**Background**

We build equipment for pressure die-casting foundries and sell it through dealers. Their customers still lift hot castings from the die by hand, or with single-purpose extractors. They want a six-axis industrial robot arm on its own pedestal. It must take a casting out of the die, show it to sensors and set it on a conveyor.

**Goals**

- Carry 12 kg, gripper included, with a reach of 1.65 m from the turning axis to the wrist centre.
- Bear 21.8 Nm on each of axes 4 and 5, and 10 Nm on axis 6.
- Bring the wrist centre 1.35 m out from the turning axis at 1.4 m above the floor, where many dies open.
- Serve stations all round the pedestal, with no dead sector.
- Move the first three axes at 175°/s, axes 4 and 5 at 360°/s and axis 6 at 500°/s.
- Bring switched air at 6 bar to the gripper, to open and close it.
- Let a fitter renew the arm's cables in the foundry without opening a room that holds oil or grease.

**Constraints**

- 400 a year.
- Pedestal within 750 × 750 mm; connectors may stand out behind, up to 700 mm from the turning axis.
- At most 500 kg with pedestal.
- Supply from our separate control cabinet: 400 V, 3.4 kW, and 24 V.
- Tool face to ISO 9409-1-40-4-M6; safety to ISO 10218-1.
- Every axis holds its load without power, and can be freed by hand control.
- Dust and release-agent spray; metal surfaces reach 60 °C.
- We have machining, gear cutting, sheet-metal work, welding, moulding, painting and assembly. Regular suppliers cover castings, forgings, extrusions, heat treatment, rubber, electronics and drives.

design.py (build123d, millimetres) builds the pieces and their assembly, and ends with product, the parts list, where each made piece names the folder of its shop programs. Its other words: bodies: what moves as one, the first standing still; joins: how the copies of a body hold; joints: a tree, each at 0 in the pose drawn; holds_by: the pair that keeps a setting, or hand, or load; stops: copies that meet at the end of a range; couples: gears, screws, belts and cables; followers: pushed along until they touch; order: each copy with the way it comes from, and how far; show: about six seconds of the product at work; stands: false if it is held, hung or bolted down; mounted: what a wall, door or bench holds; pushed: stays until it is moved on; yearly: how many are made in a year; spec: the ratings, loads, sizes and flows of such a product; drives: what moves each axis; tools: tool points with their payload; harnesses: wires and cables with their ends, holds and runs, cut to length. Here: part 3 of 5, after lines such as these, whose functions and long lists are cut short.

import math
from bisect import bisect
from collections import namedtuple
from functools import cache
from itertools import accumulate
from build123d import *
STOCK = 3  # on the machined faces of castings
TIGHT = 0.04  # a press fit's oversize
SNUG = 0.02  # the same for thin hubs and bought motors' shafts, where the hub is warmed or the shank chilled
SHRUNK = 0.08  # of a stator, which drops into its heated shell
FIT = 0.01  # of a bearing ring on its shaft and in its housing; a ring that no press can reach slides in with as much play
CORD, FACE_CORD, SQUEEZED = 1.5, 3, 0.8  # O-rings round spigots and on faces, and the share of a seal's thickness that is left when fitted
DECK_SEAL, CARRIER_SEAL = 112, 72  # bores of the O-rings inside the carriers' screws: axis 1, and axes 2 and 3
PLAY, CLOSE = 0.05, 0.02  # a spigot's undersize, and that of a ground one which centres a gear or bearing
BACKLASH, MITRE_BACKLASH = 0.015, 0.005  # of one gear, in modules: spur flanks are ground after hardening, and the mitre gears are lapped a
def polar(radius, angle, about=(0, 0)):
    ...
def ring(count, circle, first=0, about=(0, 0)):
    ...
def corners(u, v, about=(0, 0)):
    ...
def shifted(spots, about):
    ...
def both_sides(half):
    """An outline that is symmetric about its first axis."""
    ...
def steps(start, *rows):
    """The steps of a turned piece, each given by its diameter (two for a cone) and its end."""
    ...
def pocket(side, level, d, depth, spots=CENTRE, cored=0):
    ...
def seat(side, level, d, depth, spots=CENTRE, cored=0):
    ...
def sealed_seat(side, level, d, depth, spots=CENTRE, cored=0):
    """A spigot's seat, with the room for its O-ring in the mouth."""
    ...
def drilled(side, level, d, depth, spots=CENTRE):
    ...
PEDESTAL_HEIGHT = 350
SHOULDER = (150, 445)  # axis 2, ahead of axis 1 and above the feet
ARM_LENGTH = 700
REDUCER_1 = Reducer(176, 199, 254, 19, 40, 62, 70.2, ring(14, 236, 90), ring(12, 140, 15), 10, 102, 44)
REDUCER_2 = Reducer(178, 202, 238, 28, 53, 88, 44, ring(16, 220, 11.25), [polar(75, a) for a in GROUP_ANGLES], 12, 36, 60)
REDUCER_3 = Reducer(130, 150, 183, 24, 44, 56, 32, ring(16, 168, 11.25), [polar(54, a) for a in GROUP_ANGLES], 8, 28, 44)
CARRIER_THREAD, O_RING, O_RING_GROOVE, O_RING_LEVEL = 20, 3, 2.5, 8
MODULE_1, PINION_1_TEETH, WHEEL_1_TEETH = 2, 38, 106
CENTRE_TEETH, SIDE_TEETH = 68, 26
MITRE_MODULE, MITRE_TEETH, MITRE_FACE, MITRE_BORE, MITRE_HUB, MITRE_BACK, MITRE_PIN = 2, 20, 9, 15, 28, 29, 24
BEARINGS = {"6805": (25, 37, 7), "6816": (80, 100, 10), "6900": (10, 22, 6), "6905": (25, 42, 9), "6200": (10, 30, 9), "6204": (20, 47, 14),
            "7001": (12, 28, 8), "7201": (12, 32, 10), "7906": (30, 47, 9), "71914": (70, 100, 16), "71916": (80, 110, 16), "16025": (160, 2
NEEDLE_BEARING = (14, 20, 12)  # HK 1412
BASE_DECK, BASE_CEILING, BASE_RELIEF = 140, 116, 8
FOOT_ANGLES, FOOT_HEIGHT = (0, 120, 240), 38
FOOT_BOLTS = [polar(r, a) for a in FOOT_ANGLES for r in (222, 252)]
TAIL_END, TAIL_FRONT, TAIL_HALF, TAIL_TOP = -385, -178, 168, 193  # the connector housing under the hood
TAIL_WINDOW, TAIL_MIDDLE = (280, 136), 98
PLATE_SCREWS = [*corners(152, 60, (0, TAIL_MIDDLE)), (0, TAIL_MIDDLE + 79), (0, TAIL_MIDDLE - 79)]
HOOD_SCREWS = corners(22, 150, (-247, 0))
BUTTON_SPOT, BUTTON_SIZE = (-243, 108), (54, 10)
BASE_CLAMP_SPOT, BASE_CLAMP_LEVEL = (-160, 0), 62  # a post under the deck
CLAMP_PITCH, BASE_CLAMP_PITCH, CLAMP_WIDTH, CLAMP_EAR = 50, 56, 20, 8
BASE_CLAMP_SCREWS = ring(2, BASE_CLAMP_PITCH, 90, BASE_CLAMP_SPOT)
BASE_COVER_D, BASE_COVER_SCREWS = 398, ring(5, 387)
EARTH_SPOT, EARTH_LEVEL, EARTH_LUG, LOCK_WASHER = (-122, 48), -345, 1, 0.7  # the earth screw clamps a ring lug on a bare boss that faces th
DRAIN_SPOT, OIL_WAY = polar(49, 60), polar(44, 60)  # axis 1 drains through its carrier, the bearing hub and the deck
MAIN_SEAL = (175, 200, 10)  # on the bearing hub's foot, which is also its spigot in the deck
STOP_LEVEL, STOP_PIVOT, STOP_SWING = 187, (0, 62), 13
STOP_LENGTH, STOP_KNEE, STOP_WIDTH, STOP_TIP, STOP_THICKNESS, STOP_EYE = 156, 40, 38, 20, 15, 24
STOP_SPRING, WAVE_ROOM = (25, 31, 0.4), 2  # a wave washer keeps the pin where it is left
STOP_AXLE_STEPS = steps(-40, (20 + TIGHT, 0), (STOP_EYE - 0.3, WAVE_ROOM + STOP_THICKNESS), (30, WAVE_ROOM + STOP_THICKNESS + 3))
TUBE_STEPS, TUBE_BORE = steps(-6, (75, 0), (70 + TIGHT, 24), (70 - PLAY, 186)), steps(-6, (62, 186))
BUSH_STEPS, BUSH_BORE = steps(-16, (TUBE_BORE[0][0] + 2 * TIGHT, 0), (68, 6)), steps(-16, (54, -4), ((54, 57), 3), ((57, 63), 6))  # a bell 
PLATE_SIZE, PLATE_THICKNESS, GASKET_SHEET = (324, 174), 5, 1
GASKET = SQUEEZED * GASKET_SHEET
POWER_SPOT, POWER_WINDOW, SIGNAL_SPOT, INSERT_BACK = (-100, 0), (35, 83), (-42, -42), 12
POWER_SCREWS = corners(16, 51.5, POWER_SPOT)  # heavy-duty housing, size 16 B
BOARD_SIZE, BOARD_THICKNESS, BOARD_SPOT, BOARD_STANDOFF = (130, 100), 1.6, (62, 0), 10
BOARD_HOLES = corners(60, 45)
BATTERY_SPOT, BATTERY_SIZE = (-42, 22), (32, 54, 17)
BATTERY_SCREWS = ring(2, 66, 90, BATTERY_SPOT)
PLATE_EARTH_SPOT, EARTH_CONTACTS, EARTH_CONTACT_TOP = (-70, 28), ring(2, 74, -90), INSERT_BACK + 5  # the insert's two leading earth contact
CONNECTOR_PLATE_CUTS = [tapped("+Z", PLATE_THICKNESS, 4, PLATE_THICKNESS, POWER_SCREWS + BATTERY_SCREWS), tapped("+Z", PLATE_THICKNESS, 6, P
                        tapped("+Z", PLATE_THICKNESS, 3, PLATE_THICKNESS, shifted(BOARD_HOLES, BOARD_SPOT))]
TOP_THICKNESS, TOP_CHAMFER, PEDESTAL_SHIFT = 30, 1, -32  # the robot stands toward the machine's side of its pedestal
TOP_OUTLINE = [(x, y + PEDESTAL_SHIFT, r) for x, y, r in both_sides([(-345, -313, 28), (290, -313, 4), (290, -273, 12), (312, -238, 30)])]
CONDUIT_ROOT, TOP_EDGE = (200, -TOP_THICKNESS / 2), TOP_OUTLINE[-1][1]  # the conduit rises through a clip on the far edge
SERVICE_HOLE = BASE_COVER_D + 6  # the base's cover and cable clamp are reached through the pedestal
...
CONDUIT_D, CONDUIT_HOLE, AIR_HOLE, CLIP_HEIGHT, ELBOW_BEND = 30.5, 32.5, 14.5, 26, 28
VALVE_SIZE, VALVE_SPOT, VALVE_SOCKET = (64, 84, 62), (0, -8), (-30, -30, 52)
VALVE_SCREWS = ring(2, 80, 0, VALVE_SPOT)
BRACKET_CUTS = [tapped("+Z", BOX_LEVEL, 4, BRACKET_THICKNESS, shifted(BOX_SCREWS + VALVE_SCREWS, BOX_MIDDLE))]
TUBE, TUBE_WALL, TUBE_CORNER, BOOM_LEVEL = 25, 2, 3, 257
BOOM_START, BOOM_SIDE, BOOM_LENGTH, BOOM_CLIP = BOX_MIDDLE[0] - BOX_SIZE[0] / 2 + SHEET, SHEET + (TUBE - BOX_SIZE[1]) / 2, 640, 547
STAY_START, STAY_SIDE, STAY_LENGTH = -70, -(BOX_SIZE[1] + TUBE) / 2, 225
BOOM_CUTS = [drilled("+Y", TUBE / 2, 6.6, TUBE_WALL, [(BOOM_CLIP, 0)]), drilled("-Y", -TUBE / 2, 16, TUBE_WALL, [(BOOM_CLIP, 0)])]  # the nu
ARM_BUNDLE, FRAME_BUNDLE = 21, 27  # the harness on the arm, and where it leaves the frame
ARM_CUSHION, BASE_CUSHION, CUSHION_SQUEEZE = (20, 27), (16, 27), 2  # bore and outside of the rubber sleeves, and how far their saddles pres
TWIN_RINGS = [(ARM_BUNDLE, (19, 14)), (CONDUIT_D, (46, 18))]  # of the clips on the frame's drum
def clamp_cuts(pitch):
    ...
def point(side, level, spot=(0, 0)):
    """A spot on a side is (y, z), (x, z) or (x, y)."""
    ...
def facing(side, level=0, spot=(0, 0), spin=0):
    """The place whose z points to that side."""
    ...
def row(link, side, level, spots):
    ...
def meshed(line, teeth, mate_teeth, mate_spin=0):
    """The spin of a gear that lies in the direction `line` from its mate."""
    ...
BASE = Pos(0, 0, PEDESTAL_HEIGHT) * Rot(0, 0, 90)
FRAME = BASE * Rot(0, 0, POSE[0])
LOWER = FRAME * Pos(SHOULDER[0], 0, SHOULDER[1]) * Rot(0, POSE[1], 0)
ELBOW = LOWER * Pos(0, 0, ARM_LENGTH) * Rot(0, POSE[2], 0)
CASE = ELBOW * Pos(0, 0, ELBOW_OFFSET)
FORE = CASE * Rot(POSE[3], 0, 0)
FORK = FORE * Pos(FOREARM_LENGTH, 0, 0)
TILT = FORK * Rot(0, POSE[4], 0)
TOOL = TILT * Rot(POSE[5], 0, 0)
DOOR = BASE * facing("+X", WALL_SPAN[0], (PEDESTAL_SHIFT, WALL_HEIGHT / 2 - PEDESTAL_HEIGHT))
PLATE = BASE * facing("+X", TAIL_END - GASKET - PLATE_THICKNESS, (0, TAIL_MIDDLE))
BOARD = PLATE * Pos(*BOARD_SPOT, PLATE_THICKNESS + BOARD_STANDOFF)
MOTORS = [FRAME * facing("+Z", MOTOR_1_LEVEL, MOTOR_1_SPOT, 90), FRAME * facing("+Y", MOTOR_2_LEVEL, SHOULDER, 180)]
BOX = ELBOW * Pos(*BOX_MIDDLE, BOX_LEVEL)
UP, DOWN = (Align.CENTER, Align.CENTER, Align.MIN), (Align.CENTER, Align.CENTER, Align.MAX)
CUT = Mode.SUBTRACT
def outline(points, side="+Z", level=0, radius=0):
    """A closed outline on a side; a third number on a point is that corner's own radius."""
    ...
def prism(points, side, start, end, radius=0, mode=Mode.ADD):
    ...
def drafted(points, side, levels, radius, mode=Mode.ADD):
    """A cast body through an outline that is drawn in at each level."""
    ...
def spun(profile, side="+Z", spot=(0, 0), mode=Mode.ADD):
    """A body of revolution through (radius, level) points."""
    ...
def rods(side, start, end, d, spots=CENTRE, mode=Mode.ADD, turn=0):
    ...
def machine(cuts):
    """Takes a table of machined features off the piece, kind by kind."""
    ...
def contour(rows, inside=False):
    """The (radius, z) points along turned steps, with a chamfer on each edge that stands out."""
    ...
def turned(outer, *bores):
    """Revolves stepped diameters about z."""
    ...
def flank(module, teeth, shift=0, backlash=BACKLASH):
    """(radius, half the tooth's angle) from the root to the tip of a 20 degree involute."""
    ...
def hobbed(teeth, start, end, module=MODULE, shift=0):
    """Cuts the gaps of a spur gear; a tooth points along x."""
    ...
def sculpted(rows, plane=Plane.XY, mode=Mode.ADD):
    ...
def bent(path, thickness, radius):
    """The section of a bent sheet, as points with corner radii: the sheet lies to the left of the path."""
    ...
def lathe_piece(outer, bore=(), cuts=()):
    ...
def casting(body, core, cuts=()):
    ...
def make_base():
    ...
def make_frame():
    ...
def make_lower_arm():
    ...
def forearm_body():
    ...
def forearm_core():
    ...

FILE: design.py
def make_forearm():
    journal = contour(FOREARM_JOURNAL)[:-2] + [(FOREARM_JOURNAL[-1][0] / 2, FOREARM_JOURNAL[-1][2])]
    with BuildPart() as piece:
        add(forearm_body())
        add(forearm_core(), mode=CUT)
        spun([(0, 150), (0, FOREARM_REAR), *journal, (60, journal[-1][1]), (60, 150)], "+X", mode=CUT)
        machine(FOREARM_CUTS + FOREARM_MARKS)
    return piece.part


@cache
def wrist_housing_body():
    with BuildPart() as body:
        sculpted(WRIST)
        for side, way in (("+Y", 1), ("-Y", -1)):
            spun(CHEEK, side)
            drafted([(x, way * y) for x, y in CHEEK_RIDGE], "+Z", [(-12, 6), (0, 0), (12, 6)], 1)
    return body.part


@cache
def wrist_housing_core():
    with BuildPart() as core:
        prism(FORK_GAP, "+Y", -FORK_HALF, FORK_HALF, 5)
        rods("+Y", -CAP_LEVEL - 12, CAP_LEVEL + 12, 34)
        spun(WRIST_ROOM, "+X")
    return core.part


def make_wrist_housing():
    return casting(wrist_housing_body(), wrist_housing_core(), WRIST_CUTS + WRIST_MARKS)


@cache
def tilt_body_body():
    with BuildPart() as body:
        spun(TILT_DRUM, "+Y")
        prism(TILT_SNOUT, "+X", 0, SNOUT_END + STOCK)
    return body.part


def make_tilt_body():
    return casting(tilt_body_body(), None, TILT_CUTS + TILT_MARKS)


# ---------------------------------------------------------------- motors 1 and 2

@cache
def motor_flange_body():
    with BuildPart() as body:
        drafted(FLANGE_OUTLINE, "+Z", [(-STOCK, 0.3), (MOTOR_FLANGE / 2, 0), (MOTOR_FLANGE + STOCK, 0.3)], 5)
        spun([(0, 4), (14, 4, 3), (16, -7), (57, -7), (58, 0), (53, MOTOR_FLANGE), (52, 28), (0, 28)])
    return body.part


def make_motor_flange():
    return casting(motor_flange_body(), None, MOTOR_FLANGE_CUTS)


def shell_section():
    with BuildSketch() as profile:
        Rectangle(2 * SHELL_HALF, 2 * SHELL_HALF)
        with Locations(*corners(SHELL_FLUTE + 20, SHELL_FLUTE + 20)):
            RectangleRounded(40, 40, 8, mode=CUT)
        with GridLocations(2 * SHELL_HALF, FIN_PITCH, 2, FIN_COUNT):
            SlotOverall(2 * FIN_DEPTH, FIN_GAP, mode=CUT)
        with GridLocations(38, 2 * SHELL_HALF, 2, 2):
            RectangleRounded(6, 5, 1, mode=CUT)
        fillet(profile.vertices().filter_by(lambda v: max(abs(v.X), abs(v.Y)) > SHELL_HALF - 0.01), 0.8)
        Circle(SHELL_HOLE / 2, mode=CUT)
    return profile.face()


def make_motor_shell():
    with BuildPart() as shell:
        extrude(shell_section(), SHELL_LENGTH, dir=(0, 0, 1))
        machine(SHELL_CUTS + STATOR_SCREW_CUTS)
    return shell.part


@cache
def motor_cap_body():
    with BuildPart() as body:
        drafted(CAP_OUTLINE, "+Z", [(-STOCK, -0.7), (CAP_HEIGHT - 2, 0.7), (CAP_HEIGHT, 2.5)], 5)
        prism([(CAP_STEP[0], 80), (CAP_STEP[0] - 3, CAP_HEIGHT - CAP_STEP[1], 3), (-70, CAP_HEIGHT - CAP_STEP[1]), (-70, 80)], "+Y", -70, 70, mode=CUT)
        prism(corners(26, 14, (0, GLAND_SPOTS[0][1])), "+X", 55, GLAND_LEVEL + STOCK, 13)
        spun([(0, -STOCK), (50.5, -STOCK), (49, CAP_HEIGHT - 15, 2), (30, CAP_HEIGHT - 6, 5), (0, CAP_HEIGHT - 6)], mode=CUT)
    return body.part


def make_motor_cap():
    return casting(motor_cap_body(), None, CAP_CUTS)


# ---------------------------------------------------------------- sheet, plate and tube

def make_pedestal_top(machined=True):
    with BuildPart() as top:
        prism(TOP_OUTLINE, "+Z", -TOP_THICKNESS, 0)
        Hole(SERVICE_HOLE / 2)
        if machined:
            chamfer(top.edges().filter_by(Plane.XY), TOP_CHAMFER)
            machine(TOP_CUTS)
    return top.part


def make_pedestal_wall():
    """One side and half the front."""
    with BuildPart() as wall:
        prism(bent([*[(x, -WALL_HALF) for x in WALL_SPAN], (WALL_SPAN[1], 0)], WALL_THICKNESS, WALL_BEND), "+Z", -WALL_HEIGHT / 2, WALL_HEIGHT / 2)
    return wall.part

def make_door_frame(cuts=DOOR_FRAME_CUTS):
    with BuildPart() as frame:
        with BuildSketch():
            Rectangle(2 * (WALL_HALF - WALL_THICKNESS), WALL_HEIGHT)
            RectangleRounded(*DOOR_WINDOW, 20, mode=CUT)
        extrude(amount=WALL_THICKNESS)
        machine(cuts)
    return frame.part


def make_pedestal_sole():
    with BuildPart() as sole:
        with BuildSketch():
            RectangleRounded(WALL_SPAN[1] - WALL_SPAN[0] - 2 * WALL_THICKNESS, 2 * (WALL_HALF - WALL_THICKNESS), 12)
            RectangleRounded(*SOLE_WINDOW, 40, mode=CUT)
            with Locations(*ANCHOR_SPOTS):
                Circle(11, mode=CUT)
        extrude(amount=SOLE_THICKNESS)
    return sole.part


def make_pedestal_panel():
    with BuildPart() as panel:
        with BuildSketch():
            RectangleRounded(*PANEL_SIZE, 3)
            with Locations(*PANEL_SCREWS):
                Circle(3.5, mode=CUT)
            with Locations(GROMMET_SPOT):
                Circle(GROMMET_HOLE / 2, mode=CUT)
        extrude(amount=SHEET)
    return panel.part


def make_base_cover():
    with BuildPart() as cover:
        with BuildSketch():
            Circle(BASE_COVER_D / 2)
            with Locations(*BASE_COVER_SCREWS):
                Circle(2.75, mode=CUT)
        extrude(amount=SHEET)
    return cover.part


def make_stop_pin():
    """It runs along x from its eye."""
    with BuildPart() as pin:
        prism(both_sides([(0, -STOP_WIDTH / 2), (STOP_KNEE, -STOP_WIDTH / 2), (STOP_LENGTH, -STOP_TIP / 2, 3)]), "+Z", 0, STOP_THICKNESS)
        rods("+Z", 0, STOP_THICKNESS, STOP_WIDTH)
        rods("+Z", 0, STOP_THICKNESS, STOP_EYE, mode=CUT)
    return pin.part


def make_hood():
    """Its top lies on z = 0; the sides and the rear fold down, and meet in open corners."""
    (rear, front), low, bend = HOOD_SPAN, SHEET - HOOD_HEIGHT, 2 * SHEET
    with BuildPart() as hood:
        prism(bent([(HOOD_HALF, low), (HOOD_HALF, SHEET), (-HOOD_HALF, SHEET), (-HOOD_HALF, low)], SHEET, SHEET), "+X", rear + bend + 1, front)
        prism(bent([(rear + 20, SHEET), (rear, SHEET), (rear, low)], SHEET, SHEET), "+Y", bend + 1 - HOOD_HALF, HOOD_HALF - bend - 1)
        prism(corners(SHEET / 2, HOOD_HALF, (rear + SHEET / 2, 0)), "+Z", low, -SHEET - 1)
        for way in (1, -1):
            prism(corners(2, SHEET / 2, (rear + SHEET + 2.4, way * (HOOD_HALF - SHEET / 2))), "+Z", low, -SHEET - 1)
        prism(both_sides([(HOOD_NOTCH[0], -HOOD_NOTCH[1]), (front + 10, -HOOD_NOTCH[1])]), "+Z", 0, SHEET, 3, CUT)
        rods("+Z", 0, SHEET, 9, HOOD_SCREWS, CUT)
    return hood.part


def make_connector_plate(cuts=CONNECTOR_PLATE_CUTS):
    with BuildPart() as plate:
        with BuildSketch():
            RectangleRounded(*PLATE_SIZE, 6)
            with Locations(*shifted(PLATE_SCREWS, (0, -TAIL_MIDDLE))):
                Circle(3.3, mode=CUT)
            with Locations(POWER_SPOT):
                RectangleRounded(*POWER_WINDOW, 3, mode=CUT)
            with Locations(SIGNAL_SPOT):
                Circle(10.2, mode=CUT)
        extrude(amount=PLATE_THICKNESS)
        machine(cuts)
    return plate.part


def make_plate_gasket():
    with BuildPart() as gasket:
        with BuildSketch():
            RectangleRounded(*PLATE_SIZE, 6)
            RectangleRounded(*TAIL_WINDOW, 12, mode=CUT)
            with Locations(*shifted(PLATE_SCREWS, (0, -TAIL_MIDDLE))):
                Circle(3.3, mode=CUT)
        extrude(amount=GASKET_SHEET)
    return gasket.part


def make_measuring_board():
    with BuildPart() as board:
        with BuildSketch():
            Rectangle(*BOARD_SIZE)
            with Locations(*BOARD_HOLES):
                Circle(1.6, mode=CUT)
        extrude(amount=BOARD_THICKNESS)
    return board.part


def saddle(d, pitch, drill=True):
    """A saddle that presses a cushion, which runs along z, onto the face y = 0."""
    ear, side, inside = pitch / 2 + 9, d / 2 + 5.5, d - CUSHION_SQUEEZE
    with BuildPart() as clamp:
        half = [(d / 2, inside, d / 2 - 0.5), (d / 2, 0), (ear, 0), (ear, CLAMP_EAR, 2), (side, CLAMP_EAR, 1), (side, inside + 7, 10)]
        prism(half + [(-p[0], *p[1:]) for p in reversed(half)], "+Z", 0, CLAMP_WIDTH)
        machine(clamp_cuts(pitch) if drill else ())
    return clamp.part


def make_cable_clamp(drill=True):
    return saddle(ARM_CUSHION[1], CLAMP_PITCH, drill)


def make_base_clamp(drill=True):
    return saddle(BASE_CUSHION[1], BASE_CLAMP_PITCH, drill)


def make_motor_plate(cuts=MOTOR_PLATE_CUTS):
    with BuildPart() as plate:
        prism(MOTOR_PLATE_OUTLINE, "+Z", 0, MOTOR_PLATE_THICKNESS, 8)
        rods("+Z", 0, MOTOR_PLATE_THICKNESS, MOTOR_PLATE_CUTS[0].cored, WRIST_MOTORS, CUT)
        machine(cuts)
    return plate.part


def make_box_bracket(cuts=BRACKET_CUTS):
    outer, knee = BRACKET_LEVEL - BRACKET_THICKNESS, BOX_LEVEL - 20
    with BuildPart() as bracket:
        prism(bent([(BRACKET_REACH, BOX_LEVEL), (outer, BOX_LEVEL), (outer, knee)], BRACKET_THICKNESS, BRACKET_THICKNESS), "+X", *BRACKET_SPAN)
        prism([(BRACKET_SPAN[0], knee), *BRACKET_LEG, (BRACKET_SPAN[1], knee)], "+Y", outer, BRACKET_LEVEL)
        rods("+Y", outer, BRACKET_LEVEL, 9, BRACKET_SCREWS, CUT)
        rods("+Y", outer, BRACKET_LEVEL, 7, ring(2, 22, 90, BRACKET_TIE), CUT)
        machine(cuts)
    return bracket.part


def make_valve_box():
    """A tray whose long walls have a rim for the lid."""
    x, y, height = BOX_SIZE[0] / 2, BOX_SIZE[1] / 2, BOX_SIZE[2]
    relief = 2 * SHEET + 1
    with BuildPart() as box:
        path = [(-y - BOX_RIM, height - SHEET), (-y, height - SHEET), (-y, 0), (y, 0), (y, height - SHEET), (y + BOX_RIM, height - SHEET)]
        prism(bent(path, SHEET, SHEET), "+X", -x, x)
        for way in (1, -1):
            prism(corners(relief, y + 1, (way * x, 0)), "+Z", 0, relief, mode=CUT)
            prism(corners(SHEET / 2, y - SHEET - 0.4, (way * (x - SHEET / 2), 0)), "+Z", relief, height)
        prism(bent([(-x, height), (-x, 0), (x, 0), (x, height)], SHEET, SHEET), "+Y", relief - y, y - relief)
        rods("+Z", 0, SHEET, 4.5, BOX_SCREWS + VALVE_SCREWS, CUT)
        rods("+Z", height - SHEET, height, 4.5, LID_SCREWS, CUT)
        rods("+X", -x, SHEET - x, CONDUIT_HOLE, [CONDUIT_SPOT], CUT)
        rods("+X", -x, SHEET - x, AIR_HOLE, [AIR_SPOT], CUT)
        rods("+X", x - SHEET, x, CONDUIT_HOLE, [HOSE_SPOT], CUT)
        prism(corners(TUBE / 2, TUBE / 2 + 0.3, (BOOM_SIDE + 0.3, BOOM_LEVEL - BOX_LEVEL)), "+X", x - SHEET, x, mode=CUT)
    return box.part


def make_box_lid(cuts=LID_CUTS):
    with BuildPart() as lid:
        with BuildSketch():
            RectangleRounded(BOX_SIZE[0] + 2 * BOX_RIM, BOX_SIZE[1] + 2 * BOX_RIM, 3)
        extrude(amount=LID_THICKNESS)
        machine(cuts)
    return lid.part


def square_tube(length, cuts=()):
    with BuildPart() as tube:
        with BuildSketch(Plane.YZ):
            RectangleRounded(TUBE, TUBE, TUBE_CORNER)
            RectangleRounded(TUBE - 2 * TUBE_WALL, TUBE - 2 * TUBE_WALL, TUBE_CORNER - TUBE_WALL, mode=CUT)
        extrude(amount=length)
        machine(cuts)
    return tube.part


def make_hose_boom():
    return square_tube(BOOM_LENGTH, BOOM_CUTS)


def make_conduit_stay():
    return square_tube(STAY_LENGTH)


# ---------------------------------------------------------------- turned pieces and gears

def make_gearbox_ring():
    return lathe_piece(RING_STEPS, RING_BORE, RING_CUTS)


def make_bearing_hub():
    return lathe_piece(MAIN_HUB_STEPS, MAIN_HUB_BORE, MAIN_HUB_CUTS)


def make_nip_ring():
    return lathe_piece(NIP_STEPS, NIP_BORE)


def make_stop_axle():
    return lathe_piece(STOP_AXLE_STEPS)


def make_cable_tube():
    return lathe_piece(TUBE_STEPS, TUBE_BORE)


def make_motor_shaft():
    return lathe_piece(MOTOR_SHAFT_STEPS)


def make_motor_shield():
    return lathe_piece(SHIELD_STEPS, SHIELD_BORE, SHIELD_CUTS)


def make_hollow_shaft():
    return lathe_piece(HOLLOW_SHAFT_STEPS, HOLLOW_SHAFT_BORE)


def make_centre_shaft():
    return lathe_piece(CENTRE_SHAFT_STEPS)


def make_tube_bush():
    return lathe_piece(BUSH_STEPS, BUSH_BORE)


def make_preload_ring():
    return lathe_piece(PRELOAD_STEPS, PRELOAD_BORE)


def make_thrust_ring():
    return lathe_piece(THRUST_STEPS, THRUST_BORE)


def make_trunnion():
    return lathe_piece(TRUNNION_STEPS, TRUNNION_BORE, TRUNNION_CUTS)


def make_tilt_hub():
    return lathe_piece(HUB_STEPS, HUB_BORE, HUB_CUTS)


def make_cross_shaft():
    return lathe_piece(CROSS_SHAFT_STEPS, cuts=CROSS_SHAFT_CUTS)


def make_wrist_cap():
    return lathe_piece(WRIST_CAP_STEPS, WRIST_CAP_BORE, WRIST_CAP_CUTS)


def make_spindle():
    return lathe_piece(SPINDLE_STEPS, cuts=SPINDLE_CUTS)


def make_bearing_spacer():
    return lathe_piece(SPACER_STEPS, SPACER_BORE)


def make_inner_spacer():
    return lathe_piece(INNER_SPACER_STEPS, INNER_SPACER_BORE)


def make_bearing_retainer():
    return lathe_piece(RETAINER_STEPS, RETAINER_BORE, RETAINER_CUTS)


def make_tool_flange():
    with BuildPart() as piece:
        turned(TOOL_STEPS, TOOL_BORE, TOOL_RECESS)
        machine(TOOL_CUTS)
    return piece.part


def spur_gear(gear, cuts=()):
    with BuildPart() as piece:
        turned(gear.outer, gear.bore)
        _, start, end = max(gear.outer)
        hobbed(gear.teeth, max(start, end - gear.face), end, gear.module, gear.shift)
        machine(cuts)
    return piece.part


def make_pinion_1():
    return spur_gear(PINION_1)


def make_wheel_1():
    return spur_gear(WHEEL_1)


def make_pinion_4():
    return spur_gear(motor_pinion(4), PINION_CUTS)


def make_pinion_5():
    return spur_gear(motor_pinion(5), PINION_CUTS)


def make_pinion_6():
    return spur_gear(motor_pinion(6), PINION_CUTS)


def make_first_wheel():
    return spur_gear(FIRST_WHEEL)


def make_wheel_5():
    return spur_gear(WHEEL_5)


def make_layshaft():
    return spur_gear(LAYSHAFT)


def make_wheel_4():
    return spur_gear(WHEEL_4, WHEEL_4_CUTS)


def make_centre_gear_5():
    return spur_gear(CENTRE_GEAR_5)


def make_centre_gear_6():
    return spur_gear(CENTRE_GEAR_6)


def make_side_gear():
    return spur_gear(SIDE_GEAR)


# ---------------------------------------------------------------- bought parts

HEADS = {3: (5.5, 2.5), 4: (7, 3), 5: (8.5, 4), 6: (10, 5), 8: (13, 6), 10: (16, 8), 12: (18, 10), 16: (24, 14)}  # ISO 4762: head and key
SOCKETS = {"Mini-Fit 2x3": (14.2, 10, 9.5), "Mini-Fit 2x2": (10, 10, 9.5), "Micro-Fit 2x4": (13.3, 7.3, 6.5), "Micro-Fit 2x3": (10.3, 7.3, 6.5), "Micro-Fit 2x1": (7.3, 4.3, 6.5)}


def socket(plug, side, mouth, wall=0):
    width, height, depth = SOCKETS[plug]
    with Locations(Pos(*mouth) * facing(side)):
        if wall:
            Box(width + 2 * wall, height + 2 * wall, depth + 2, align=DOWN)
        Box(width, height, depth, align=DOWN, mode=CUT)


def hexagon(flats, start, end, mode=Mode.ADD):
    prism(ring(6, flats / math.cos(math.pi / 6)), "+Z", start, end, mode=mode)


@cache
def screw(d, length):
    head, key = HEADS[d]
    with BuildPart() as piece:
        spun([(0, -length), (d / 2 - 0.6, -length), (d / 2, 0.6 - length), (d / 2, 0), (head / 2, 0), (head / 2, 0.9 * d), (head / 2 - 0.09 * d, d), (0, d)])
        hexagon(key, 0.45 * d, d, CUT)
    return piece.part


def make_set_screw():
    with BuildPart() as piece:
        spun([(0, -12), (2.4, -12), (3, -11.4), (3, 0), (0, 0)])
        hexagon(3, -4.7, 0, CUT)
    return piece.part


@cache
def sleeve(bore, d, length):
    with BuildPart() as piece:
        Cylinder(d / 2, length, align=UP)
        if bore:
            Hole(bore / 2)
    return piece.part


@cache
def nut(d, flats, height):
    with BuildPart() as piece:
        hexagon(flats, 0, height)
        Hole(d / 2)
    return piece.part


def bearing_half(name, seat_d, gap):
    bore, d, width = BEARINGS[name]
    land, track = (bore / 2 + share * (d - bore) + gap for share in (0.16, 0.14))
    near, far = width / 3 + gap, 2 * width / 3 - gap
    with BuildPart() as piece:
        spun([(seat_d / 2, 0), (land, 0), (land, near), (track, near), (track, far), (land, far), (land, width), (seat_d / 2, width)])
    return piece.part


@cache
def inner_ring(name):
    return bearing_half(name, BEARINGS[name][0], 0)


@cache
def outer_ring(name):
    return bearing_half(name, BEARINGS[name][1], PLAY)


@cache
def lip_seal(shaft, d, width):
    r, top, wall = shaft / 2, d / 2, min(1.5, (d - shaft) / 8)
    with BuildPart() as piece:
        spun([(r + 1, 0), (top, 0), (top, width), (top - wall, width), (top - wall, wall), (r + wall + 1, wall), (r + wall + 0.5, width - 1), (r, width - 1), (r, width - 2)])
    return piece.part


@cache
def torus(bore, cord):
    with BuildPart() as piece:
        Torus((bore + cord) / 2, cord / 2)
    return piece.part


def o_ring(size):
    return torus(size.body - 2 * O_RING_GROOVE, O_RING)


def spigot_ring(d):
    """Placed under a flange's face on z = 0."""
    return Pos(0, 0, -0.6 * CORD) * torus(d, CORD)


def carrier_ring(bore):
    return Pos(0, 0, -SQUEEZED * FACE_CORD / 2) * torus(bore, FACE_CORD)


@cache
def wave_spring(bore, d, thickness, waves=3):
    """As fitted: its waves stand 0.2 beyond their room on each side."""
    with BuildPart() as piece:
        for start in (0, 180):
            angles = [start + k * 30 / waves for k in range(6 * waves + 1)]
            levels = [WAVE_ROOM / 2 + (WAVE_ROOM + 0.4 - thickness) / 2 * math.cos(math.radians(waves * a)) for a in angles]
            loft([Rot(0, 0, a) * outline(corners((d - bore) / 4, thickness / 2, ((d + bore) / 4, z)), "+Y") for a, z in zip(angles, levels)])
    return piece.part


def reducer_case(size, spigot=0):
    """It has a groove for its O-ring, or a wider spigot on each side of its flange."""
    body, end = size.body - PLAY, size.length + 2
    below, above = (spigot - PLAY, [(spigot - PLAY, size.flange_to + 6)]) if spigot else (body, [])
    with BuildPart() as piece:
        turned(steps(CASE_SETBACK, (below, size.flange_from), (size.flange, size.flange_to), *above, (body, end)),
               steps(CASE_SETBACK, (size.carrier + 0.1, 14), (size.carrier + 8.1, size.length - 10), (size.carrier + 0.1, end)))
        if not spigot:
            spun(corners(O_RING_GROOVE, 2, (size.body / 2, size.flange_to + O_RING_LEVEL)), mode=CUT)
        rods("+Z", size.flange_from, size.flange_to, 9, size.case_spots, CUT)
    return piece.part


def reducer_carrier(size, cuts=()):
    cranks = ring(3, size.sun + size.planet + 1)
    with BuildPart() as piece:
        turned(steps(0, (size.carrier - PLAY, 14.05), (size.carrier + 8, size.length - 10.05), (size.carrier - PLAY, size.length)),
               steps(0, (size.bore, size.length - 11), (size.bore + 10, size.length)))
        rods("+Z", size.length, size.length + 2, 16, cranks)
        rods("+Z", size.length + 2, size.length + 14, size.planet, cranks)
        rods("+Z", 0, CARRIER_THREAD, size.carrier_screw, size.carrier_spots, CUT)
        machine(cuts)
    return piece.part


def make_hollow_carrier():
    """It has seats for the bearing hub and the centre wheel's lower bearing, and an oil way."""
    top = REDUCER_1.length
    return reducer_carrier(REDUCER_1, [*sealed_seat("-Z", 0, CARRIER_SPIGOT, 6), seat("+Z", top, 100 + FIT, 10), pocket("+Z", top, 92, 11), drilled("+Z", top, 8, top, [OIL_WAY])])


def key_3(extra=0, mode=Mode.ADD):
    """Motor 3's key or its seat; `extra` runs the hub's keyway out."""
    width, height, length = KEY_3
    with BuildSketch(Plane(facing("+Y", SERVO_3.shaft / 2 - 3.5, (0, KEY_3_LEVEL + extra / 2))), mode=Mode.PRIVATE) as shape:
        SlotOverall(length + extra, width, rotation=90)
    extrude(shape.sketch, height + 0.3 * bool(extra), dir=(0, 1, 0), mode=mode)


def make_motor_3_key():
    with BuildPart() as piece:
        key_3()
    return piece.part


def make_motor_3_rotor():
    with BuildPart() as piece:
        add(servo_rotor(SERVO_3, SHAFT_3_REACH, 6))
        key_3(mode=CUT)
    return piece.part


def make_reducer_3_sun():
    with BuildPart() as piece:
        turned(SUN_3_STEPS, steps(SUN_3_STEPS[0][1], (6.6, -SHAFT_3_REACH), (SERVO_3.shaft - SNUG, SUN_3_STEPS[-1][2])))
        key_3(KEY_3[2], CUT)
    return piece.part


def make_wrist_motor_rotor():
    with BuildPart() as piece:
        add(servo_rotor(SERVO_WRIST, PINION_SEAT, PINION_SHANK))
        rods("+X", -SERVO_WRIST.shaft, SERVO_WRIST.shaft, 2, [(0, -PINION_SEAT - PINION_PIN)], CUT)
    return piece.part


def make_centre_sun():
    return lathe_piece(SUN_STEPS, SUN_BORE)


def make_stator():
    """Stack, winding heads, and the sleeved leads that pass the shield."""
    low, high = STACK
    with BuildPart() as piece:
        turned(steps(low - WINDING, (WINDING_D, low), (STATOR_D + SHRUNK, high), (WINDING_D, high + WINDING)), steps(low - WINDING, (STATOR_BORE + 6, low), (STATOR_BORE, high), (STATOR_BORE + 6, high + WINDING)))
        rods("+Z", low, high, 3, ring(12, STATOR_BORE), CUT)
        prism(corners(3.05, 1.8, (0, -STATOR_D / 2)), "+Z", low, high, mode=CUT)
        rods("+Z", high, STATOR_SOCKET[2] - SOCKETS["Mini-Fit 2x2"][1] / 2 - 1, 9, [LEAD_SPOT])
    return piece.part


def make_stator_socket():
    """It goes on the leads once they are threaded through the shield."""
    with BuildPart() as piece:
        socket("Mini-Fit 2x2", "+X", STATOR_SOCKET, 1)
    return piece.part


def make_magnet_rotor():
    with BuildPart() as piece:
        turned(steps(STACK[0], (STATOR_BORE - 1.2, STACK[1])), steps(STACK[0], (32 - TIGHT, STACK[1])))
        rods("+Z", *STACK, 3, ring(10, STATOR_BORE - 1), CUT)
    return piece.part


def make_brake():
    with BuildPart() as piece:
        turned(steps(-PILOT, (SHIELD_SEAT - CLOSE, 0), (BRAKE_D, BRAKE_HEIGHT)), steps(-PILOT, (40, 2.8), (58, 9.2), (32, BRAKE_HEIGHT - PILOT - 0.5), (RESOLVER_D, BRAKE_HEIGHT)))
        rods("+Z", 0, BRAKE_HEIGHT, 4.5, BRAKE_SCREWS, CUT)
        rods("+Z", BRAKE_HEIGHT - 7, BRAKE_HEIGHT, 3, RESOLVER_SCREWS, CUT)
        socket("Micro-Fit 2x1", "+Z", BRAKE_SOCKET, 0.8)
    return piece.part


def make_brake_disc():
    """Its hub stops on the rear bearing."""
    return lathe_piece(steps(-PILOT, (28, 3), (56, 9), (28, 22)), steps(-PILOT, (18 - TIGHT, 22)))


def make_resolver():
    with BuildPart() as piece:
        turned(steps(-PILOT, (RESOLVER_D - CLOSE, 0), (53, 3), (RESOLVER_D, RESOLVER_HEIGHT)), steps(-PILOT, (21, RESOLVER_HEIGHT)))
        socket("Micro-Fit 2x4", "+X", RESOLVER_SOCKET, 1)
        rods("+Z", 0, 3, 3.4, RESOLVER_SCREWS, CUT)
    return piece.part


@cache
def servo(size):
    """A servo motor with brake and resolver; its two sockets stand on the back, and open toward +y."""
    half, bolts = size.square / 2, ring(4, size.circle, 45)
    with BuildPart() as piece:
        prism(corners(half, half), "+Z", 0, size.length, 5)
        rods("+Z", size.flange, size.length, 2.7 * size.hole, bolts, CUT)
        rods("+Z", -3, 0, size.spigot - PLAY)
        rods("+Z", 0, size.flange, size.hole, bolts, CUT)
        rods("+Z", -3, 16, size.shaft + 0.1, mode=CUT)
        rods("+Z", 15.9, size.length - 49.9, half + 1, mode=CUT)
        prism(corners(21, 9, (0, -11)), "+Z", size.length, size.length + 14, 2)
        for plug, x in SERVO_SOCKETS.items():
            socket(plug, "+Y", (x, -2, size.length + 7))
    return piece.part


@cache
def servo_rotor(size, reach, bore=0):
    return lathe_piece(steps(-reach, (size.shaft, 16), (size.square / 2, size.length - 50)), steps(-reach, (bore, 20 - reach)) if bore else ())


def make_hypoid_wheel():
    with BuildPart() as piece:
        spun(HYPOID_WHEEL)
        rods("+Z", WHEEL_SEAT, WHEEL_WEB, 4.5, HYPOID_SCREWS, CUT)
        rods("+Z", WHEEL_SEAT, WHEEL_WEB, SMALL_DOWEL[0], HYPOID_DOWELS, CUT)
    return piece.part


@cache
def make_needle_bearing():
    bore, d, width = NEEDLE_BEARING
    return lathe_piece(steps(0, (d, width)), steps(0, (bore + PLAY, width)))


def make_hypoid_pinion():
    return lathe_piece(HYPOID_PINION_STEPS)

def make_mitre_gear():
    """Straight teeth on a 45 degree cone whose apex is the origin; their outer corners are turned off."""
    slant = math.sqrt(0.5)
    pitch_d = MITRE_MODULE * MITRE_TEETH
    side = [(r * slant, 180 / MITRE_TEETH - a / slant) for r, a in flank(MITRE_MODULE, MITRE_TEETH / slant, backlash=MITRE_BACKLASH)]
    root, top, toe = side[0][0], side[-1][0], 1 - MITRE_FACE / (pitch_d * slant)
    side.append((top + 0.5, side[-1][1]))
    gap = [Vector(*polar(r, a), pitch_d - r) for r, a in both_sides(side)]
    middle = sum(gap, Vector()) / len(gap)
    flat = [p * (middle.dot(middle) / p.dot(middle)) for p in gap]
    with BuildPart() as room:
        loft([Face(Wire.make_polygon([p * f for p in flat])) for f in (toe - 0.1, 1.1)], ruled=True)
    with BuildPart() as piece:
        front, r, hub = (pitch_d - root + 0.5) * toe, pitch_d / 2, MITRE_HUB / 2
        spun([(MITRE_BORE / 2, front), ((root - 0.5) * toe, front), (top * toe, (pitch_d - top) * toe), (r, (pitch_d - top) * r / top), (r, r),
              (hub, pitch_d - hub), (hub, MITRE_BACK), (MITRE_BORE / 2, MITRE_BACK)])
        rods("+X", -r, r, MITRE_PIN_CUT.size, MITRE_PIN_CUT.spots, CUT)
        with PolarLocations(0, MITRE_TEETH, 180 / MITRE_TEETH):
            add(room.part, mode=CUT)
    return piece.part


@cache
def gland(thread, flats, length, bore, stub=8, throat=0):
    """A gland or fitting: its thread points to -z."""
    with BuildPart() as piece:
        spun([(0, -stub), (thread / 2, -stub), (thread / 2, 0), (flats / 2 - 0.5, 0), (flats / 2 - 0.5, length, (flats - bore) / 2 - 2), (0, length)])
        hexagon(flats, 0, 4)
        hexagon(flats, 7, length - (flats - bore) / 2 - 1)
        rods("+Z", 3, length, bore, mode=CUT)
        rods("+Z", -stub, 3, throat or 0.78 * thread, mode=CUT)
    return piece.part


def make_oil_plug():
    with BuildPart() as piece:
        turned(steps(-10, (12, 0), (17, 3)))
        hexagon(6, -4, 3, CUT)
    return piece.part


def make_grease_plug():
    with BuildPart() as piece:
        turned(steps(-8, (8, 0), (12, 3)))
        hexagon(4, -2, 3, CUT)
    return piece.part


def make_buffer():
    with BuildPart() as piece:
        drafted(ring(8, 46, 22.5), "+Z", [(0, 0), (20, 1), (24, 5)], 4)
        rods("+Z", -BUFFER_STUD[1], 0, BUFFER_STUD[0])
    return piece.part


def make_release_button():
    side, height = BUTTON_SIZE
    with BuildPart() as piece:
        drafted(corners(side / 2, side / 2), "+Z", [(0, 0), (height - 2, 0.5), (height, 3)], 6)
        rods("+Z", -30, 0, 20)
        rods("+Z", 0, height + 2, 14)
        socket("Micro-Fit 2x1", "-Z", (0, 0, -30))
    return piece.part


def make_power_socket():
    with BuildPart() as piece:
        prism(corners(21.5, 57), "+Z", -5, 0, 4)
        prism(corners(21, 45), "+Z", -28, -5, 4)
        prism(corners(17, 41), "+Z", -28, 0, 2, CUT)
        prism(corners(19.5, 43.5), "+Z", -3, 0, 2, CUT)
        rods("+Z", -5, 0, 4.5, shifted(POWER_SCREWS, (-POWER_SPOT[0], -POWER_SPOT[1])), CUT)
    return piece.part


def make_power_insert():
    with BuildPart() as piece:
        prism(corners(17, 41), "+Z", -26, INSERT_BACK, 2)
        prism(corners(19.3, 43.3), "+Z", -3, 0, 2)
        for spot in EARTH_CONTACTS:
            prism(corners(6, 3.5, spot), "+Z", INSERT_BACK, EARTH_CONTACT_TOP, 1)
        with Locations((0, 0, -26)), GridLocations(7, 7.5, 4, 10):
            Cylinder(1.5, 10, align=UP, mode=CUT)
    return piece.part


def make_signal_socket():
    return lathe_piece(steps(-22, (23, -4), (28, 0), (20, INSERT_BACK)), steps(-22, (18, -8)))


def make_battery():
    width, length, height = BATTERY_SIZE
    with BuildPart() as piece:
        prism(corners(width / 2, height / 2, (0, height / 2)), "+Y", -length / 2, length / 2, 7)
        prism(corners(7, 39), "+Z", 0, 3, 3)
        rods("+Z", 0, 3, 4.5, shifted(BATTERY_SCREWS, (-BATTERY_SPOT[0], -BATTERY_SPOT[1])), CUT)
    return piece.part


def make_standoff():
    with BuildPart() as piece:
        hexagon(5.5, 0, BOARD_STANDOFF)
        rods("+Z", -PLATE_THICKNESS, 0, 3)
        rods("+Z", BOARD_STANDOFF - 6, BOARD_STANDOFF, 3, mode=CUT)
    return piece.part


def make_panel_grommet():
    return lathe_piece(steps(-3, (GROMMET_HOLE + 7, 0), (GROMMET_HOLE, SHEET), (GROMMET_HOLE + 2, SHEET + 2)), steps(-3, (GROMMET_HOLE - 8, SHEET + 2)))


def make_frame_grommet():
    return lathe_piece(steps(-8, (CABLE_WINDOW_SIZE + 1, 0), (CABLE_WINDOW_SIZE + 4, 4)), steps(-8, (FRAME_BUNDLE, 4)))


def cushion_middle(size):
    return 0, (size[1] - CUSHION_SQUEEZE) / 2, CLAMP_WIDTH / 2


@cache
def cushion(bore, d):
    """A slit sleeve before it is squeezed; its collars stand on both sides of the saddle."""
    middle = [cushion_middle((bore, d))[:2]]
    with BuildPart() as piece:
        rods("+Z", -3, CLAMP_WIDTH + 3, d + 6, middle)
        split(bisect_by=Plane(facing("+Y")))
        rods("+Z", 0, CLAMP_WIDTH, d + 8, middle, CUT)
        rods("+Z", 0, CLAMP_WIDTH, d, middle)
        rods("+Z", -3, CLAMP_WIDTH + 3, bore, middle, CUT)
    return piece.part


def make_tube_plug():
    inside = TUBE / 2 - TUBE_WALL + SNUG
    with BuildPart() as piece:
        prism(corners(TUBE / 2, TUBE / 2), "+Z", 0, 3, TUBE_CORNER)
        prism(corners(inside, inside), "+Z", -10, 0, TUBE_WALL)
    return piece.part


def make_conduit_clip():
    """A hinged clip: the conduit runs along y, above the screw's head."""
    with BuildPart() as piece:
        prism(corners(10, 8), "+Z", 0, 12, 2)
        rods("+Y", -7, 7, CONDUIT_D + 6, [(0, CLIP_HEIGHT)])
        rods("+Y", -9, 9, CONDUIT_D, [(0, CLIP_HEIGHT)], CUT)
        rods("+Z", 0, 4, 6.6, mode=CUT)
        rods("+Z", 4, 50, 10.6, mode=CUT)
    return piece.part


def make_twin_clip():
    """One ring for the harness and one for the conduit, which run along x."""
    with BuildPart() as piece:
        prism(corners(6, 27, (0, 20)), "+Z", 0, SHEET, 5)
        for d, spot in TWIN_RINGS:
            rods("+X", -3, 3, 2 * spot[1] - 2, [spot])
        for d, spot in TWIN_RINGS:
            rods("+X", -3, 3, d, [spot], CUT)
        rods("+Z", 0, SHEET, 6.6, mode=CUT)
    return piece.part


def make_conduit_elbow():
    """Its thread points to -z, and its mouth to +x."""
    with BuildPart() as piece:
        with BuildSketch(Plane.XY.offset(6)):
            Circle(16.5)
            Circle(12.5, mode=CUT)
        revolve(axis=Axis((ELBOW_BEND, 0, 6), (0, 1, 0)), revolution_arc=90)
        rods("+Z", -10, 6, 32)
        hexagon(36, 0, 5)
        rods("+Z", -10, 6, 25, mode=CUT)
        for d, mode in ((37, Mode.ADD), (CONDUIT_D, CUT)):
            rods("+X", ELBOW_BEND, ELBOW_BEND + 18, d, [(0, ELBOW_BEND + 6)], mode)
    return piece.part


def make_valve_terminal():
    length, width, height = VALVE_SIZE
    with BuildPart() as piece:
        prism(corners(length / 2, width / 2), "+Z", 0, height - 22, 3)
        for y in (-30, -10, 10, 30):
            prism(corners(length / 2 - 2, 9, (0, y)), "+Z", height - 22, height, 2)
        prism(corners(47, 10), "+Z", 0, 4, 3)
        socket("Micro-Fit 2x3", "-X", VALVE_SOCKET)
        rods("+Z", 0, 4, 4.5, shifted(VALVE_SCREWS, (-VALVE_SPOT[0], -VALVE_SPOT[1])), CUT)
    return piece.part


# ---------------------------------------------------------------- assembly

REDUCER_PLACES = [facing("+Z", REDUCER_1_LEVEL), facing("+Y", ARM_SEAT_2), facing("+Y", ARM_SEAT_3)]
SHOULDER_AXIS = FRAME * Pos(SHOULDER[0], 0, SHOULDER[1])
CLAMPS = [FRAME * Plane(point("-Y", FRAME_CLAMP_LEVEL, (FRAME_CLAMP_SPOT[0] - CLAMP_WIDTH / 2, FRAME_CLAMP_SPOT[1])), (0, 0, 1), (1, 0, 0)).location,
          *[LOWER * facing("-Z", z + CLAMP_WIDTH / 2, (x, ARM_CLAMP_LEVEL)) for x, z in ARM_CLAMPS]]
BOOM, STAY = ELBOW * Pos(BOOM_START, BOOM_SIDE, BOOM_LEVEL), ELBOW * Pos(STAY_START, STAY_SIDE, BOOM_LEVEL)
TUBE_PLUGS = [BOOM * facing("+X", BOOM_LENGTH), STAY * facing("+X", STAY_LENGTH), STAY * facing("-X")]
CLIPS = [*row(LOWER, "-Y", ARM_CLAMP_LEVEL, ARM_CLIPS), BASE * facing("+Y", TOP_EDGE, CONDUIT_ROOT, 180), BOOM * facing("+Y", TUBE / 2, (BOOM_CLIP, 0), 90)]
DRUM_CLIP = FRAME * facing("-Y", FRAME_CLAMP_LEVEL - CLAMP_EAR - CLIP_SPACER[2], FRAME_CLAMP_SCREWS[1], -90)
TIE_MOUNTS = [FRAME * Rot(0, 0, angle) * facing("+Y", TIE_LEVEL, (0, height), rise) for angle, height, rise in TIES]
BASE_CLAMP = BASE * facing("-X", BASE_CLAMP_SPOT[0] + CLAMP_WIDTH / 2, (0, BASE_CLAMP_LEVEL))
STOP = BASE * facing("+X", STOP_LEVEL, STOP_PIVOT, 90)
BOX_FITTINGS = [BOX * facing("-X", -BOX_SIZE[0] / 2, CONDUIT_SPOT, 116), BOX * facing("+X", BOX_SIZE[0] / 2, HOSE_SPOT)]
AIR_FITTING = BOX * facing("-X", -BOX_SIZE[0] / 2, AIR_SPOT)
CHEEKS = [FORK * facing("-Y"), FORK * facing("+Y")]
TRUNNION, CROSS_SHAFT, SPINDLE = TILT * facing("-Y"), TILT * facing("+Y", spin=180 / MITRE_TEETH), TOOL * facing("+X")
SIDE_GEARS = [FORK * facing("+X", x, spot, meshed(SIDE_ANGLE + 180 - flip, SIDE_TEETH, CENTRE_TEETH)) * Rot(flip, 0, 0) for x, spot, flip in zip(SIDE_GEAR_SPAN, SIDE_SPOTS, (0, 180))]
EARTHS = [BASE * facing("-X", EARTH_LEVEL, EARTH_SPOT), PLATE * facing("+Z", PLATE_THICKNESS, PLATE_EARTH_SPOT)]
BEARING_PLACES = {
    "16025": [BASE * Pos(0, 0, MAIN_LEVEL)],
    "6816": [link * Pos(0, 0, z) for link, z in zip((FRAME, BASE), SUN_BEARINGS)],
    "6205": [motor * Pos(0, 0, FRONT_BEARING_LEVEL) for motor in MOTORS],
    "6204": [motor * facing("-Z", SHELL_END - PILOT) for motor in MOTORS],
    "71914": [CASE * facing("+X", REAR_BEARING)],
    "71916": [CASE * facing("+X", FRONT_BEARING)],
    "6900": [CASE * facing("+X", GEAR_FLOOR + 1, LAYSHAFT_SPOT), *row(CASE, "-X", HOUSING_FRONT, [LAYSHAFT_SPOT, (0, 0)]), TILT * facing("-Y", -TRUNNION_STEPS[0][1])],
    "6905": [FORE * facing("+X", FOREARM_REAR), FORE * facing("-X", SPUR_FLOOR)],
    "7201": [FORK * facing(side, x, spot) for spot in SIDE_SPOTS for side, x in zip(("+X", "-X"), THRUST_PAIR)],
    "6200": [FORK * facing("+X", WRIST_REAR)],
    "7001": [cheek * facing("-Z", CAP_LEVEL) for cheek in CHEEKS],
    "6805": [TILT * facing("+Y", TILT_HALF)],
    "7906": [TILT * facing("+X", x) for x in FLANGE_BEARINGS],
}

if __name__ == "__main__":
    motor_flange, motor_shell, motor_cap, motor_shield, motor_shaft = make_motor_flange(), make_motor_shell(), make_motor_cap(), make_motor_shield(), make_motor_shaft()
    stator, magnet_rotor, brake, brake_disc, resolver = make_stator(), make_magnet_rotor(), make_brake(), make_brake_disc(), make_resolver()
    first_wheel, side_gear, wrist_cap, mitre_gear, hypoid_wheel, hypoid_pinion = make_first_wheel(), make_side_gear(), make_wrist_cap(), make_mitre_gear(), make_hypoid_wheel(), make_hypoid_pinion()
    cable_clamp, conduit_clip, twin_clip, thrust_ring, set_screw = make_cable_clamp(), make_conduit_clip(), make_twin_clip(), make_thrust_ring(), make_set_screw()
    oil_plug, buffer, standoff, pedestal_wall, tube_plug = make_oil_plug(), make_buffer(), make_standoff(), make_pedestal_wall(), make_tube_plug()
    tube_bush, wrist_motor_rotor, grease_plug, small_dowel = make_tube_bush(), make_wrist_motor_rotor(), make_grease_plug(), sleeve(0, *SMALL_DOWEL)
    assembly = Compound(children=[
        BASE * make_pedestal_top(),  # Pedestal top-1
        *[BASE * Pos(0, PEDESTAL_SHIFT, WALL_HEIGHT / 2 - PEDESTAL_HEIGHT) * Rot(flip, 0, 0) * pedestal_wall for flip in (0, 180)],  # Pedestal wall
        BASE * Pos(sum(WALL_SPAN) / 2, PEDESTAL_SHIFT, -PEDESTAL_HEIGHT) * make_pedestal_sole(),  # Pedestal sole-1
        DOOR * make_door_frame(),  # Door frame-1
        DOOR * Pos(0, 0, -SHEET) * make_pedestal_panel(),  # Pedestal panel-1
        DOOR * Pos(*GROMMET_SPOT, -SHEET) * make_panel_grommet(),  # Panel grommet-1
        *[place * screw(6, 8) for place in row(DOOR, "-Z", -SHEET, PANEL_SCREWS)],  # Panel screw
        BASE * make_base(),  # Base-1
        *[place * screw(16, 60) for place in row(BASE, "+Z", FOOT_HEIGHT, FOOT_BOLTS)],  # Foot screw
        BASE * Pos(0, 0, BASE_RELIEF - SHEET) * make_base_cover(),  # Base cover-1
        *[place * screw(5, 10) for place in row(BASE, "-Z", BASE_RELIEF - SHEET, BASE_COVER_SCREWS)],  # Base cover screw
        STOP * Pos(0, 0, WAVE_ROOM) * make_stop_pin(),  # Stop pin-1
        STOP * make_stop_axle(),  # Stop axle-1
        STOP * wave_spring(*STOP_SPRING),  # Stop spring-1
        *[place * Pos(0, 0, EARTH_LUG) * sleeve(6.4, 11, LOCK_WASHER) for place in EARTHS],  # Lock washer
        *[place * Pos(0, 0, EARTH_LUG + LOCK_WASHER) * screw(6, 10) for place in EARTHS],  # Earth screw
        BASE * Pos(0, 0, TAIL_TOP) * make_hood(),  # Hood-1
        *[place * screw(8, 16) for place in row(BASE, "+Z", TAIL_TOP + SHEET, HOOD_SCREWS)],  # Hood screw
        BASE * Pos(*BUTTON_SPOT, TAIL_TOP) * make_release_button(),  # Release button-1
        PLATE * make_connector_plate(),  # Connector plate-1
        PLATE * Pos(0, 0, PLATE_THICKNESS + (GASKET - GASKET_SHEET) / 2) * make_plate_gasket(),  # Plate gasket-1
        *[place * screw(6, 16) for place in row(BASE, "-X", TAIL_END - GASKET - PLATE_THICKNESS, PLATE_SCREWS)],  # Plate screw
        PLATE * Pos(*POWER_SPOT) * make_power_socket(),  # Power socket-1
        PLATE * Pos(*POWER_SPOT) * make_power_insert(),  # Power insert-1
        *[place * screw(4, 10) for place in row(PLATE, "-Z", -5, POWER_SCREWS)],  # Socket screw
        PLATE * Pos(*SIGNAL_SPOT) * make_signal_socket(),  # Signal socket-1
        PLATE * Pos(*SIGNAL_SPOT, PLATE_THICKNESS) * nut(20, 24, 4),  # Socket nut-1
        BOARD * make_measuring_board(),  # Measuring board-1
        *[place * standoff for place in row(BOARD, "+Z", -BOARD_STANDOFF, BOARD_HOLES)],  # Standoff
        *[place * screw(3, 6) for place in row(BOARD, "+Z", BOARD_THICKNESS, BOARD_HOLES)],  # Board screw
        PLATE * Pos(*BATTERY_SPOT, PLATE_THICKNESS) * make_battery(),  # Battery-1
        *[place * screw(4, 8) for place in row(PLATE, "+Z", PLATE_THICKNESS + 3, BATTERY_SCREWS)],  # Battery screw
        BASE_CLAMP * make_base_clamp(),  # Base clamp-1
        BASE_CLAMP * cushion(*BASE_CUSHION),  # Base cushion-1
        *[place * screw(6, 20) for place in row(BASE, "-Z", BASE_CLAMP_LEVEL - CLAMP_EAR, BASE_CLAMP_SCREWS)],  # Base clamp screw
        BASE * Pos(0, 0, BASE_CEILING) * make_cable_tube(),  # Cable tube-1
        *[BASE * facing(side, BASE_CEILING + z) * tube_bush for side, z in zip(("-Z", "+Z"), TUBE_BORE[0][1:])],  # Tube bush
        BASE * REDUCER_PLACES[0] * make_hollow_carrier(),  # Reducer 1 carrier-1
        *[place * screw(10, 80) for place in row(BASE, "-Z", BASE_CEILING, REDUCER_1.carrier_spots)],  # Carrier 1 screw
        FRAME * REDUCER_PLACES[0] * reducer_case(REDUCER_1, MAIN_D),  # Reducer 1 case-1
        FRAME * Pos(0, 0, RING_TOP) * spigot_ring(MAIN_D),  # Reducer 1 O-ring-1
        *[place * screw(8, 90) for place in row(FRAME, "-Z", CASE_1_SCREW_LEVEL, REDUCER_1.case_spots)],  # Case 1 screw
        FRAME * make_gearbox_ring(),  # Gearbox ring-1
        BASE * make_bearing_hub(),  # Bearing hub-1
        FRAME * REDUCER_PLACES[0] * make_nip_ring(),  # Nip ring-1
        FRAME * Pos(0, 0, MAIN_LEVEL - MAIN_SEAL[2]) * lip_seal(MAIN_HUB_STEPS[0][0], *MAIN_SEAL[1:]),  # Main seal-1
        BASE * facing("-Z", REDUCER_1_LEVEL) * spigot_ring(CARRIER_SPIGOT),  # Hub O-ring-1
        FRAME * facing("-Z", CASE_1_SEAT) * spigot_ring(MAIN_D),  # Frame O-ring-1
        BASE * Pos(0, 0, BASE_DECK) * carrier_ring(DECK_SEAL),  # Deck O-ring-1
        *[link * place * carrier_ring(CARRIER_SEAL) for link, place in zip((LOWER, LOWER * Pos(0, 0, ARM_LENGTH)), REDUCER_PLACES[1:])],  # Carrier O-ring
        FRAME * Pos(0, 0, WHEEL_1_LEVEL) * make_centre_sun(),  # Reducer 1 sun-1
        FRAME * Pos(0, 0, WHEEL_1_LEVEL) * make_wheel_1(),  # Wheel 1-1
        FRAME * facing("+Z", WHEEL_1_LEVEL, MOTOR_1_SPOT, meshed(180, PINION_1_TEETH, WHEEL_1_TEETH)) * make_pinion_1(),  # Pinion 1-1
        FRAME * facing("-Z", 299) * lip_seal(70, 85, 8),  # Tube seal-1
        FRAME * make_frame(),  # Frame-1
        FRAME * Pos(*LIFT_SPOT, LIFT_LEVEL) * screw(12, 16),  # Blanking screw-1
        FRAME * facing("+Y", CABLE_WINDOW_LEVEL, CABLE_WINDOW) * make_frame_grommet(),  # Frame grommet-1
        *[place * twin_clip for place in TIE_MOUNTS],  # Twin clip
        *[place * Pos(0, 0, SHEET) * screw(6, 12) for place in TIE_MOUNTS],  # Twin clip screw
        *[FRAME * facing("+Y", level, spot) * oil_plug for level, spot in FRAME_PLUGS],  # Oil plug
        *[LOWER * facing("-Y", level, spot) * oil_plug for level, spot in ARM_PLUGS],  # Oil plug
        *[place * oil_plug for place in row(CASE, "+Y", HOUSING_LEFT - 4, CASE_PLUGS)],  # Oil plug
        ELBOW * facing("-Z", ELBOW_DRAIN_LEVEL, ELBOW_DRAIN) * oil_plug,  # Oil plug-9
        BASE * facing("-Z", BASE_CEILING, DRAIN_SPOT) * oil_plug,  # Oil plug-10
        *[motor * motor_flange for motor in MOTORS],  # Motor flange
        *[motor * Pos(0, 0, MOTOR_FLANGE) * motor_shell for motor in MOTORS],  # Motor shell
        *[motor * Pos(0, 0, SHELL_END - SHIELD_THICKNESS) * motor_shield for motor in MOTORS],  # Motor shield
        *[motor * Pos(0, 0, SHELL_END) * motor_cap for motor in MOTORS],  # Motor cap
        *[motor * motor_shaft for motor in MOTORS],  # Motor shaft
        *[motor * stator for motor in MOTORS],  # Stator
        *[motor * make_stator_socket() for motor in MOTORS],  # Stator socket
        *[motor * Pos(0, 0, MOTOR_FLANGE) * facing("-Y", 0.8 - SHELL_HALF, STATOR_SCREW_SPOT) * set_screw for motor in MOTORS],  # Stator screw
        *[motor * spigot_ring(MOTOR_SPIGOT) for motor in MOTORS],  # Motor O-ring
        *[motor * magnet_rotor for motor in MOTORS],  # Magnet rotor
        *[motor * facing("-Z", FRONT_BEARING_LEVEL - WAVE_ROOM) * lip_seal(SEAL_TRACK, 40, 7) for motor in MOTORS],  # Motor seal
        *[motor * Pos(0, 0, FRONT_BEARING_LEVEL - WAVE_ROOM) * wave_spring(*WAVE_SPRING) for motor in MOTORS],  # Wave spring
        *[motor * Pos(0, 0, SHELL_END) * brake for motor in MOTORS],  # Brake
        *[motor * Pos(0, 0, SHELL_END) * brake_disc for motor in MOTORS],  # Brake disc
        *[motor * Pos(0, 0, SHELL_END + BRAKE_HEIGHT) * resolver for motor in MOTORS],  # Resolver
        *[motor * Pos(0, 0, SHELL_END + BRAKE_HEIGHT) * sleeve(12 - SNUG, 20, RESOLVER_HEIGHT - 1) for motor in MOTORS],  # Resolver rotor
        *[place * screw(5, 20) for motor in MOTORS for place in row(motor, "-Z", 6, TIE_SCREWS)],  # Shell screw
        *[place * screw(5, 80) for motor in MOTORS for place in row(motor, "+Z", MOTOR_LENGTH - 2, TIE_SCREWS)],  # Motor cap screw
        *[place * screw(4, 35) for motor in MOTORS for place in row(motor, "+Z", SHELL_END + BRAKE_HEIGHT, BRAKE_SCREWS)],  # Brake screw
        *[place * screw(3, 8) for motor in MOTORS for place in row(motor, "+Z", SHELL_END + BRAKE_HEIGHT + 3, RESOLVER_SCREWS)],  # Resolver screw
        *[place * screw(8, 25) for motor in MOTORS for place in row(motor, "+Z", MOTOR_FLANGE, MOTOR_BOLTS)],  # Motor screw
        *[motor * Pos(0, 0, SHELL_END) * facing("+X", GLAND_LEVEL, GLAND_SPOTS[0]) * gland(16, 19, 20, 9.5) for motor in MOTORS],  # Power gland
        *[motor * Pos(0, 0, SHELL_END) * facing("+X", GLAND_LEVEL, GLAND_SPOTS[1]) * gland(16, 19, 20, 4.5) for motor in MOTORS],  # Signal gland
        SHOULDER_AXIS * REDUCER_PLACES[1] * reducer_case(REDUCER_2),  # Reducer 2 case-1
        SHOULDER_AXIS * facing("+Y", FRAME_FACE + O_RING_LEVEL) * o_ring(REDUCER_2),  # Reducer 2 O-ring-1
        *[place * screw(8, 45) for place in row(SHOULDER_AXIS, "-Y", ARM_SEAT_2 + REDUCER_2.flange_from, REDUCER_2.case_spots)],  # Case 2 screw
        MOTORS[1] * Pos(0, 0, MOTOR_SHAFT_STEPS[0][1]) * sleeve(24, REDUCER_2.sun, 32),  # Reducer 2 sun-1
        LOWER * REDUCER_PLACES[1] * Rot(0, 0, 180) * reducer_carrier(REDUCER_2),  # Reducer 2 carrier-1
        *[place * screw(12, 50) for place in row(LOWER, "-Y", SCOOP_2[2], REDUCER_2.carrier_spots)],  # Carrier 2 screw
        LOWER * make_lower_arm(),  # Lower arm-1
        *[place * buffer for place in row(LOWER, "+Y", BUFFER_LEVEL, BUFFERS_2 + BUFFERS_3)],  # Buffer
        *[place * cable_clamp for place in CLAMPS],  # Cable clamp
        *[place * cushion(*ARM_CUSHION) for place in CLAMPS],  # Clamp cushion
        *[place * screw(6, 20) for k, clamp in enumerate(CLAMPS) for place in row(clamp, "+Y", CLAMP_EAR, clamp_cuts(CLAMP_PITCH)[0].spots[:2 if k else 1])],  # Clamp screw
        *[place * conduit_clip for place in (*CLIPS, DRUM_CLIP)],  # Conduit clip
        DRUM_CLIP * facing("-Z") * sleeve(*CLIP_SPACER),  # Clip spacer-1
        DRUM_CLIP * Pos(0, 0, 4) * screw(6, 50),  # Spacer screw-1
        *[place * Pos(0, 0, 4) * screw(6, 16) for place in CLIPS[:-1]],  # Clip screw
        LOWER * Pos(0, 0, ARM_LENGTH) * REDUCER_PLACES[2] * Rot(0, 0, 180) * reducer_carrier(REDUCER_3),  # Reducer 3 carrier-1
        *[place * screw(8, 35) for place in row(LOWER, "-Y", SCOOP_3[2], shifted(REDUCER_3.carrier_spots, ARM_TOP))],  # Carrier 3 screw
        ELBOW * REDUCER_PLACES[2] * reducer_case(REDUCER_3),  # Reducer 3 case-1
        ELBOW * facing("+Y", HOUSING_FACE + O_RING_LEVEL) * o_ring(REDUCER_3),  # Reducer 3 O-ring-1
        *[place * screw(8, 40) for place in row(ELBOW, "-Y", ARM_SEAT_3 + REDUCER_3.flange_from, REDUCER_3.case_spots)],  # Case 3 screw
